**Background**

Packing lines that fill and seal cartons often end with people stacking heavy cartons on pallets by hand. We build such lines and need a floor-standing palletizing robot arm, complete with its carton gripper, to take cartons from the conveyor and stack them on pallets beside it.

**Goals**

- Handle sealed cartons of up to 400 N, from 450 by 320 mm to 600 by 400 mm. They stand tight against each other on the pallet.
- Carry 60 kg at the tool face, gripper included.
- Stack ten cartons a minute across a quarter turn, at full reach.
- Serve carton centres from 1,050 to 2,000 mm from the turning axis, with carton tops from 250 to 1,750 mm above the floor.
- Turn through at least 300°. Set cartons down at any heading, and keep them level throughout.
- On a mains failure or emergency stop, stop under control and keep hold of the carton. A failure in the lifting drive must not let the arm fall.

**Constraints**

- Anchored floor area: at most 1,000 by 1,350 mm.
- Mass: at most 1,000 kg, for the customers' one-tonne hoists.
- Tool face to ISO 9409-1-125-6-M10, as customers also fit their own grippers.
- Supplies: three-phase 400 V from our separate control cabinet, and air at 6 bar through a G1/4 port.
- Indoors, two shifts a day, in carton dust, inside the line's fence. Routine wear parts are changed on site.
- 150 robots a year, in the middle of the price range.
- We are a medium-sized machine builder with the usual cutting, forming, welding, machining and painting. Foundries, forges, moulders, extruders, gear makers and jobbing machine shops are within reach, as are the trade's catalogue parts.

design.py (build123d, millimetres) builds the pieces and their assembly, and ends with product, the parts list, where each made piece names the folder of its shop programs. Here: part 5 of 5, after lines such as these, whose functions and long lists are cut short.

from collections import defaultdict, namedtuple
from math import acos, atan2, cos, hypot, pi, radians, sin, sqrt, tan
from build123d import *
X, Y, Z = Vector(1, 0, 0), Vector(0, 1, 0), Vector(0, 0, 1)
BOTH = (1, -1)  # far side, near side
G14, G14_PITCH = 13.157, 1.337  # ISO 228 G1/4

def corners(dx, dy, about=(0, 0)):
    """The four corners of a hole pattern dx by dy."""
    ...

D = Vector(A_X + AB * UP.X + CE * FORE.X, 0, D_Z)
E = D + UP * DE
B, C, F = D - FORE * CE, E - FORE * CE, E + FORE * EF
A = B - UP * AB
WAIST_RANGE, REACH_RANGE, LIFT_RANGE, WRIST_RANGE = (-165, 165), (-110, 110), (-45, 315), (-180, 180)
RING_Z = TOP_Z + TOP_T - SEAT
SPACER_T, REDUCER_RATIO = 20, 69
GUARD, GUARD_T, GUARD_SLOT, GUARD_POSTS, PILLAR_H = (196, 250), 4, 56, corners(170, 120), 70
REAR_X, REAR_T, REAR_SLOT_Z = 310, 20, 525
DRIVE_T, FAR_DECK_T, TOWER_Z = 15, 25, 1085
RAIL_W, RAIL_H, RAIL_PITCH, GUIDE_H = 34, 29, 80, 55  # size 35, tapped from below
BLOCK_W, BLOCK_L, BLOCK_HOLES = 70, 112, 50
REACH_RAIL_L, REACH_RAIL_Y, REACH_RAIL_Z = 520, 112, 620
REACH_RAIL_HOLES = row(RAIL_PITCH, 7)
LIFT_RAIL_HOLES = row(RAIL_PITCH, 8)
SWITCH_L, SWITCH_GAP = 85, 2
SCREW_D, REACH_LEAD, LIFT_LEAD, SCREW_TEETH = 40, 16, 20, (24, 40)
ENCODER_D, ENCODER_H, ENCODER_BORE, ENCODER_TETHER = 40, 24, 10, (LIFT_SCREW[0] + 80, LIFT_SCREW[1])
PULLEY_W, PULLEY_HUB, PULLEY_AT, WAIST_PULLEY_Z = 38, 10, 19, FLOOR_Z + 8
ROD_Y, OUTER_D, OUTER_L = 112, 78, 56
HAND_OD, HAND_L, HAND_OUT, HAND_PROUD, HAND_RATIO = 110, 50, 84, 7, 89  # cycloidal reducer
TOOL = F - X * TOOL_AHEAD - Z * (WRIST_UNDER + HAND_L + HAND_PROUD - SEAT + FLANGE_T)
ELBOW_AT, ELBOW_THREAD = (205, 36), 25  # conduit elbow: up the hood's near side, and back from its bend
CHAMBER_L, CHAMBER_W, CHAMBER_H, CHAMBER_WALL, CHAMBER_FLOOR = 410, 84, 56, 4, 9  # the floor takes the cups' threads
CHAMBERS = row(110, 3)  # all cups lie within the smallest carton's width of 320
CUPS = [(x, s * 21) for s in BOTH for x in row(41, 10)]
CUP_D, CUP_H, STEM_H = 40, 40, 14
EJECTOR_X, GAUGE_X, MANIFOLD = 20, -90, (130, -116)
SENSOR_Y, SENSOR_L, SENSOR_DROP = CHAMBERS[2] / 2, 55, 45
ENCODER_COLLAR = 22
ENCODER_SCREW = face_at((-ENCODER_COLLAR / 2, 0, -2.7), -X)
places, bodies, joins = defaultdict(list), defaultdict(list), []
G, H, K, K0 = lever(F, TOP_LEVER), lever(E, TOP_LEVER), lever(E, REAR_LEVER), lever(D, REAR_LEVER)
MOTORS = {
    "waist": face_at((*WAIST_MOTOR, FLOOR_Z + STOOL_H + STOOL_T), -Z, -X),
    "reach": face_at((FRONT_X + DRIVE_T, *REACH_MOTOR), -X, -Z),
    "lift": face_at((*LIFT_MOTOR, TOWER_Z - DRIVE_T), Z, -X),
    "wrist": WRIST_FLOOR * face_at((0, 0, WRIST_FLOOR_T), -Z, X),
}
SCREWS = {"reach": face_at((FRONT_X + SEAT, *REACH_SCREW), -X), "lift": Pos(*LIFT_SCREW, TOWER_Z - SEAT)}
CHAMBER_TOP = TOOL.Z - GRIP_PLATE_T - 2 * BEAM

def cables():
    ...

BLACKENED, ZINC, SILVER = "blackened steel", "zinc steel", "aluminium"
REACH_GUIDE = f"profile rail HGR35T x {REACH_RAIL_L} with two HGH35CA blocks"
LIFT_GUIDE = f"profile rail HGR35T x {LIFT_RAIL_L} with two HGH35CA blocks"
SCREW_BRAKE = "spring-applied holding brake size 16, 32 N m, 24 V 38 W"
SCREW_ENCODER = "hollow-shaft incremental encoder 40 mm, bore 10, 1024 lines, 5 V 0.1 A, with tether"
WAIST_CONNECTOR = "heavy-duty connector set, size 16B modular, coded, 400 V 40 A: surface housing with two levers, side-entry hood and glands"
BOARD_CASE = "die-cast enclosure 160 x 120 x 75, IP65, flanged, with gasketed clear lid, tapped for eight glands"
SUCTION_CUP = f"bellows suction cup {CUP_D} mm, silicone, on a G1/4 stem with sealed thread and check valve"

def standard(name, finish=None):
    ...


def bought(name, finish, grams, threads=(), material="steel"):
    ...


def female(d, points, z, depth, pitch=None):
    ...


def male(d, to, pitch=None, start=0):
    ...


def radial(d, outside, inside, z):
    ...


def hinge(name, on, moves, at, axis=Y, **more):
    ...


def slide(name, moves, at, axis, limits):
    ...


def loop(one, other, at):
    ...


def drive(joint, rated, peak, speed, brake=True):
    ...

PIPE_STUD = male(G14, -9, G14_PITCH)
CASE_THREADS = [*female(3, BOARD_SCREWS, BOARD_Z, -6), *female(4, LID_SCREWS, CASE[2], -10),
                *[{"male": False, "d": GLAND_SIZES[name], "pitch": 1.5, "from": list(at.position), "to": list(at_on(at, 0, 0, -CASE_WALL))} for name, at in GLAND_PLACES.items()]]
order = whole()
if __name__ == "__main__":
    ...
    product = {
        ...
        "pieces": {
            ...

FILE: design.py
            "Bearing locknut": bought("locknut KM6 M30x1.5, self-locking", "steel", 45, female(30, [(0, 0)], 0, 7, 1.5)),
            "Screw brake": bought(SCREW_BRAKE, "blackened steel", 3100),
            "Screw brake disc": bought(SCREW_BRAKE, "steel", 350),
            "Screw encoder": bought(SCREW_ENCODER, "black paint", 90, material="aluminium"),
            "Screw encoder shaft": bought(SCREW_ENCODER, "steel", 25, radial(3, -ENCODER_COLLAR / 2, -ENCODER_BORE / 2, ENCODER_SCREW.position.Z)),
            "Reach rail": bought(REACH_GUIDE, "steel", 3300, female(8, [(x, 0) for x in REACH_RAIL_HOLES], 0, 17)),
            "Reach rail block": bought(REACH_GUIDE, "steel", 1450, female(8, corners(BLOCK_HOLES, BLOCK_HOLES), GUIDE_H, -12)),
            "Lift rail": bought(LIFT_GUIDE, "steel", 4500, female(8, [(x, 0) for x in LIFT_RAIL_HOLES], 0, 17)),
            "Lift rail block": bought(LIFT_GUIDE, "steel", 1450, female(8, corners(BLOCK_HOLES, BLOCK_HOLES), GUIDE_H, -12)),
            "Pivot bearing outer ring": bought("tapered roller bearing 32007", "steel", 90),
            "Pivot bearing inner ring": bought("tapered roller bearing 32007", "steel", 140),
            "Outer bearing outer ring": bought("ball bearing 6007-2RS", "steel", 90),
            "Outer bearing inner ring": bought("ball bearing 6007-2RS", "steel", 65),
            "Thrust bearing outer ring": bought("angular contact bearing 7206-2RS", "steel", 110),
            "Thrust bearing inner ring": bought("angular contact bearing 7206-2RS", "steel", 90),
            "Rod bearing outer ring": standard("BEARING 6004"),
            "Rod bearing inner ring": standard("BEARING 6004"),
            "Steady bearing outer ring": standard("BEARING 6205"),
            "Steady bearing inner ring": standard("BEARING 6205"),
            "Lip seal": bought("radial lip seal 45x62x7 NBR", "black rubber", 20, material="rubber NBR"),
            "Shim pack": bought("shim rings DIN 988 35 x 45, a pack of 1 mm made up from 0.1, 0.2 and 0.5", "steel", 5),
            "Grease nipple": bought("grease nipple DIN 71412 M6", "zinc steel", 3, male(6, -5.5)),
            "Waist buffer": bought("polyurethane buffer block 50 x 85 x 110, 55 Shore D, with bonded hardened steel ends, 1400 J in 33 mm", "grey plastic", 820, material="TPU"),
            "Reach buffer": bought("elastomer profile buffer 80 x 71, 800 J in 25 mm, M12 stud", "black rubber", 280, male(12, -DRIVE_T), "TPE"),
            "Lift buffer": bought("elastomer profile buffer 90 x 90, 1250 J in 38 mm, M12 stud", "black rubber", 420, male(12, -DRIVE_T), "TPE"),
            "Proximity switch": bought("inductive proximity switch M12x1, flush, 4 mm range, 24 V 10 mA, PNP", "nickel", 45, male(12, 0, 1, SWITCH_L), "brass"),
            "Switch nut": standard("ISO4035 M12x1"),
            "Socket": bought("heavy-duty connector, size 10B modular bulkhead socket, 400 V 16 A", "grey paint", 180, material="aluminium"),
            "Air inlet": bought("push-in bulkhead air fitting G1/4", "nickel", 35, male(G14, -12, G14_PITCH), "brass"),
            "Air plug": bought("quick air coupling for 12 mm hose", "black plastic", 90, material="PA6"),
            "Junction box": bought("terminal box 80 x 120 with conduit outlet, 400 V 10 A", "grey paint", 520, material="aluminium"),
            "Waist socket": bought(WAIST_CONNECTOR, "grey paint", 520, material="aluminium"),
            "Waist plug": bought(WAIST_CONNECTOR, "grey paint", 420, material="aluminium"),
            "Cable saddle": bought("flat cable clamp 56 x 10, foam lined", "black plastic", 10, material="PA6"),
            "Board case": bought(BOARD_CASE, "grey paint", 620, CASE_THREADS, "aluminium"),
            "Board case lid": bought(BOARD_CASE, "clear", 120, material="PC"),
            "Cable gland M12": standard("GLAND M12"),
            "Cable gland M16": standard("GLAND M16"),
            "Earth lug": bought("ring terminal M6 for 6 mm2, tinned", "tin", 3, material="copper"),
            "Earth lock washer": bought("serrated lock washer DIN 6798 A 6.4", "zinc steel", 0.4),
            "Cable grommet": bought("split multi-cable grommet 70 with strain relief, in a screwed frame", "black plastic", 70, material="PA6"),
            "Edge trim": bought("clip-on edge protector for 2 mm sheet, steel core", "black rubber", 25, material="PVC"),
            "Conduit clip": bought("conduit clip 30", "black plastic", 12, material="PA6"),
            "Cable tie": bought("cable tie 9 x 200", "white plastic", 3, material="PA6"),
            "Conduit elbow": bought("conduit elbow M25x1.5 with side outlets", "black plastic", 45, male(ELBOW_THREAD, -10, 1.5), "PA6"),
            "Elbow locknut": bought("gland locknut M25x1.5", "nickel", 10, female(ELBOW_THREAD, [(0, 0)], 0, 5, 1.5), "brass"),
            "Vacuum valve": bought("3/2 solenoid valve 24 V 4.8 W with filter regulator, normally open", "#4a5262 paint", 520, female(5, [(0, s * 35) for s in BOTH], 0, 14), "aluminium"),
            "Air manifold": bought("air manifold, 1 in and 3 out", "aluminium", 60, material="aluminium"),
            "Ejector": bought("multi-stage vacuum ejector G1/4 with sealed thread and silencer, 6 bar", "black plastic", 140, PIPE_STUD, "aluminium"),
            "Vacuum switch": bought("vacuum switch 24 V 20 mA, G1/4 with sealed thread", "black plastic", 50, PIPE_STUD, "PA6"),
            "Carton sensor": bought("photoelectric sensor M12x1 with background suppression, set to 80 mm, 24 V 20 mA, PNP", "nickel", 30, male(12, 0, 1, SENSOR_L), "brass"),
            "Sensor box": bought("sensor distribution box with two AND groups and M12 plug, IP67, 24 V 10 mA", "black plastic", 90, material="PA6"),
            "Suction cup stem": bought(SUCTION_CUP, "aluminium", 9, PIPE_STUD, "aluminium"),
            "Suction cup": bought(SUCTION_CUP, "#1746b0 rubber", 12, material="silicone"),
            "Slot nut": bought("slot nut M8 for slot 8", "zinc steel", 11, female(8, [(0, 0)], 0, -5.5)),
            "Beam cap": bought("profile end cap 40 x 40", "black plastic", 7, material="PA6"),
            "Eye bolt": bought("eye bolt DIN 580 M10", "zinc steel", 110, male(10, -17)),
            "Cover knob": bought("star knob 50, M8x16 stud", "black plastic", 40, male(8, -16), "PA6"),
            "Cover washer": standard("ISO7089 M16"),
            "Pillar": bought("hexagon spacer M6x70, male and female", ZINC, 45, male(6, -12) + female(6, [(0, 0)], PILLAR_H, -13)),
            "Board screw": standard("ISO7380 M3x6"),
            "Foot bolt": standard("ISO4017 M16x55", "blackened steel"),
            "Tension screw": standard("ISO4017 M6x25"),
            "Buffer screw": standard("ISO4017 M8x70"),
            "Jack screw": bought("socket set screw DIN 913 M20x120", ZINC, 240, male(20, -120)),
            "Washer M8": standard("ISO7089 M8"),
            "Washer M10": standard("ISO7089 M10"),
            "Washer M12": standard("ISO7089 M12"),
            "Washer M16": standard("ISO7089 M16", "blackened steel"),
            "Clinch nut M5": standard("CLINCH M5"),
            "Nut M6": standard("ISO4032 M6"),
            "Nut M8": standard("ISO4032 M8"),
            "Dowel 8x20": standard("ISO2338 8x20"),
            "Dowel 10x20": standard("ISO2338 10x20"),
            "Set screw M3x6, thread lock": standard("ISO4026 M3x6"),
            "Set screw M6x8, thread lock": standard("ISO4026 M6x8"),
            "Set screw M6x12, thread lock": standard("ISO4026 M6x12"),
            "Countersunk screw M6x16, thread lock": standard("ISO10642 M6x16", "blackened steel"),
            "Button screw M5x10": standard("ISO7380 M5x10"),
            "Button screw M5x20": standard("ISO7380 M5x20"),
            "Button screw M6x8": standard("ISO7380 M6x8", "blackened steel"),
            "Button screw M6x30": standard("ISO7380 M6x30"),
            "Button screw M8x20": standard("ISO7380 M8x20"),
            "Cap screw M4x10": standard("ISO4762 M4x10"),
            "Cap screw M4x20": standard("ISO4762 M4x20"),
            "Cap screw M5x10": standard("ISO4762 M5x10"),
            "Cap screw M5x20": standard("ISO4762 M5x20"),
            "Cap screw M5x25": standard("ISO4762 M5x25"),
            "Cap screw M5x30": standard("ISO4762 M5x30"),
            "Cap screw M6x10": standard("ISO4762 M6x10"),
            "Cap screw M6x16": standard("ISO4762 M6x16"),
            "Cap screw M6x25": standard("ISO4762 M6x25"),
            "Cap screw M6x90": standard("ISO4762 M6x90"),
            "Cap screw M8x20": standard("ISO4762 M8x20"),
            "Cap screw M8x25": standard("ISO4762 M8x25"),
            "Cap screw M8x30": standard("ISO4762 M8x30"),
            "Cap screw M8x35": standard("ISO4762 M8x35"),
            "Cap screw M8x40": standard("ISO4762 M8x40"),
            "Cap screw M8x55": standard("ISO4762 M8x55"),
            "Cap screw M8x60": standard("ISO4762 M8x60"),
            "Cap screw M10x20": standard("ISO4762 M10x20"),
            "Cap screw M10x25": standard("ISO4762 M10x25"),
            "Cap screw M10x35": standard("ISO4762 M10x35"),
            "Cap screw M10x80": standard("ISO4762 M10x80"),
            "Cap screw M12x30": standard("ISO4762 M12x30"),
            "Cap screw M12x45": standard("ISO4762 M12x45"),
            "Cap screw M16x60": standard("ISO4762 M16x60"),
            "Cap screw M16x65": standard("ISO4762 M16x65"),
        },
        "bodies": dict(bodies),
        "joins": joins,

        "joints": [
            hinge("waist", "base", "turret", Z * RING_Z, Z, range=list(WAIST_RANGE)),
            slide("reach", "reach slide", (D.X, 0, REACH_RAIL_Z), -X, REACH_RANGE),
            slide("lift", "lift slide", (REAR_X, 0, A.Z), Z, LIFT_RANGE),
            hinge("front foot", "reach slide", "front upright", D),
            hinge("elbow", "front upright", "forearm", E),
            hinge("rear foot", "lift slide", "rear upright", A),
            hinge("link", "rear upright", "short link", B),
            hinge("triangle", "front upright", "elbow triangle", E - Y * ROD_Y),
            hinge("rear rod", "reach slide", "rear rod", K0 - Y * ROD_Y),
            hinge("top rod", "elbow triangle", "top rod", H - Y * ROD_Y),
            hinge("level", "forearm", "wrist bracket", F),
            hinge("wrist", "wrist bracket", "gripper", TOOL, Z, range=list(WRIST_RANGE)),
            hinge("waist input", "turret", "waist input", Z * WAIST_PULLEY_Z, Z),
            hinge("waist rotor", "turret", "waist rotor", MOTORS["waist"].position, Z),
            hinge("reach screw", "turret", "reach screw", SCREWS["reach"].position, -X),
            hinge("reach rotor", "turret", "reach rotor", MOTORS["reach"].position, -X),
            hinge("lift screw", "turret", "lift screw", SCREWS["lift"].position, Z),
            hinge("lift rotor", "turret", "lift rotor", MOTORS["lift"].position, Z),
            hinge("wrist rotor", "wrist bracket", "wrist rotor", MOTORS["wrist"].position, Z),
        ],
        "loops": [
            loop("rear upright", "forearm", C),
            loop("short link", "front upright", D),
            loop("rear rod", "elbow triangle", K - Y * ROD_Y),
            loop("top rod", "wrist bracket", G - Y * ROD_Y),
        ],
        "couples": [
            {"follows": "waist input", "drive": "waist", "ratio": REDUCER_RATIO, "between": ["Waist reducer input-1", "Waist reducer output-1"], "unit": True},
            {"follows": "waist rotor", "drive": "waist input", "between": ["Waist motor pulley-1", "Waist pulley-1"], "belt": "Waist belt-1"},
            {"follows": "reach screw", "drive": "reach", "ratio": -360 / REACH_LEAD, "between": ["Reach screw-1", "Reach nut-1"], "unit": True},
            {"follows": "reach rotor", "drive": "reach screw", "between": ["Motor pulley-1", "Screw pulley-1"], "belt": "Reach belt-1"},
            {"follows": "lift screw", "drive": "lift", "ratio": -360 / LIFT_LEAD, "between": ["Lift screw-1", "Lift nut-1"], "unit": True},
            *[{"follows": "lift rotor", "drive": "lift screw", "between": ["Motor pulley-2", "Screw pulley-2"], "belt": f"Lift belt-{k}"} for k in (1, 2)],
            {"follows": "wrist rotor", "drive": "wrist", "ratio": -HAND_RATIO, "between": ["Wrist reducer input-1", "Wrist reducer output-1"], "unit": True},
        ],
        "drives": [drive("waist", 980, 2450, 110), drive("reach", 8800, 17600, 400), drive("lift", 7000, 14000, 500), drive("wrist", 90, 240, 200, False)],
        "tools": [{"on": "Tool flange-1", "at": list(TOOL), "payload_kg": 60}],  # an estimate; the gripper is 16 kg of it
        "carries": [{"on": [f"Vacuum chamber-{k + 1}" for k in range(len(CHAMBERS))], "newtons": 400}],
        # Electrics. The cabinet, with the amplifiers, the PLC, the safety relay and the stop buttons, stands apart; all ends at the pedestal's two sockets.
        # Rails: 3 x 400 V from the amplifiers, 9 A rated and 18 A peak to each slide motor, 6 and 15 A to the waist and 4 A peak to the wrist;
        #   5 V 0.2 A from each amplifier to its encoder; 24 V 4 A from the safety relay to the motor brakes;
        #   24 V from the cabinet, fused there at 3 A, to the junction board; air at 6 bar through the red hose. All 24 V are buffered for 3 s.
        # Waist, reach and lift motors with their brakes: amplifiers 1 to 3, each by an orange 11 mm cable (4 x 1.5 + 2 x 0.75 mm2) from the power socket.
        #   The arm at full reach and load is 18 times the waist motor's inertia; 90 degrees out and back, 1.6 s each way in a 6 s cycle, asks 870 N m RMS.
        # Their encoders: the same amplifiers, each by a grey 7 mm cable from the signal socket.
        # Wrist motor and encoder: amplifier 4, by an 8 mm (4 x 0.75 mm2) and a 7 mm cable to the terminal box, and on through the conduit.
        # Earth: a core of each motor cable, and a green and yellow 6 mm2 wire from the power socket to the turning frame.
        # Junction board J1: the black 10 mm cable (14 x 0.5 mm2) from the signal socket. A gland of the board's case grips each lead.
        # Lift screw encoder, 5 V 0.1 A: the second encoder input of amplifier 3, by a grey 6 mm cable from the signal socket.
        #   If one lift belt breaks, the other carries the arm and nothing drops; the brake test at each start finds it by the doubled wind-up.
        #   Should both go, screw and motor part by 0.5 mm of slide and the screw brake closes in 30 ms: the tool then falls 30 mm from rest,
        #   and about 0.3 m on its way down, where amplifier 3 holds it to half speed, inside the fence.
        # Reach, lift and waist overtravel switches, 10 mA each: PLC inputs 1 to 5, which stop the drives, by 4 mm leads to J2.
        #   Before that, each amplifier trips if its axis runs faster than it could brake to the end of its range.
        # Three vacuum switches and two carton sensors, 20 mA each: 4 mm leads to the sensor box, which gives PLC input 6 if all chambers pull down
        #   and input 7 if both sensors see the carton. Check valves shut the bare cups, so "held" needs both inputs; losing either stops the robot.
        #   Box and valve, 0.2 A on PLC output 1, come from J3 through the terminal box and the conduit, the box's lead on along the wrist's hose.
        # Lift screw brake, 1.6 A: a delayed contact of the safety relay and amplifier 3's belt watch in series, by a 5 mm lead from J4;
        #   a 33 V clamp on the board lets its current die fast.
        # A stop button or a mains failure gives a category 1 stop: the amplifiers ramp the tool down at 4 m/s2, and 1.2 s later the safety relay
        #   cuts their torque and drops the brakes. The valve stays open. A 40 kg carton then needs 0.75 kN of suction, and 1.15 kN in the fastest swing;
        #   the 60 cups give 2.25 kN. A faulty amplifier drops only its motor's brake at once: 10 m/s2 at most when lowering, 7 in reach.
        # The twelve lines through the waist are torsion-rated robot cable and hose, for 180 degrees a metre; each has its module in a waist plug.
        "cables": cables(),
        "order": order,
        "show": [
            {"move": {"reach": 20, "lift": 200}, "seconds": 1.5},
            {"move": {"lift": 90}, "seconds": 0.6},
            {"move": {"waist": 165, "wrist": 90, "reach": 90}, "seconds": 2.4},
            {"move": {"lift": 290}, "seconds": 1.5},
            {"move": {"lift": 100, "reach": -60}, "seconds": 0.8},
            {"move": {"waist": 0, "wrist": 0, "reach": 0, "lift": 0}, "seconds": 2.4},
        ],
        "stands": False,
        "mounted": ["Base frame-1"],  # by four M20 floor anchors, inside a fence that the line provides
        "spec": {"grams": 790000, "volts": 400, "watts": 6000, "mates": [["Tool flange-1", "PCD 125"], ["Connector plate-1", "G1/4"]],
                 # From one cup to its ejector; the 0.6 bar lie below the room's pressure, and the other cups' check valves are left out
                 "flows": [{"of": "air", "bar": 0.6, "in": [TOOL.X + CUPS[0][0], CUPS[0][1], CHAMBER_TOP - CHAMBER_H - STEM_H],
                            "out": [TOOL.X + EJECTOR_X, 0, CHAMBER_TOP + 10], "bore": 5}],
                 "loads": [{"on": "Tool flange-1", "newtons": 600, "way": [0, 0, -1], "at": list(TOOL)}]},
    }
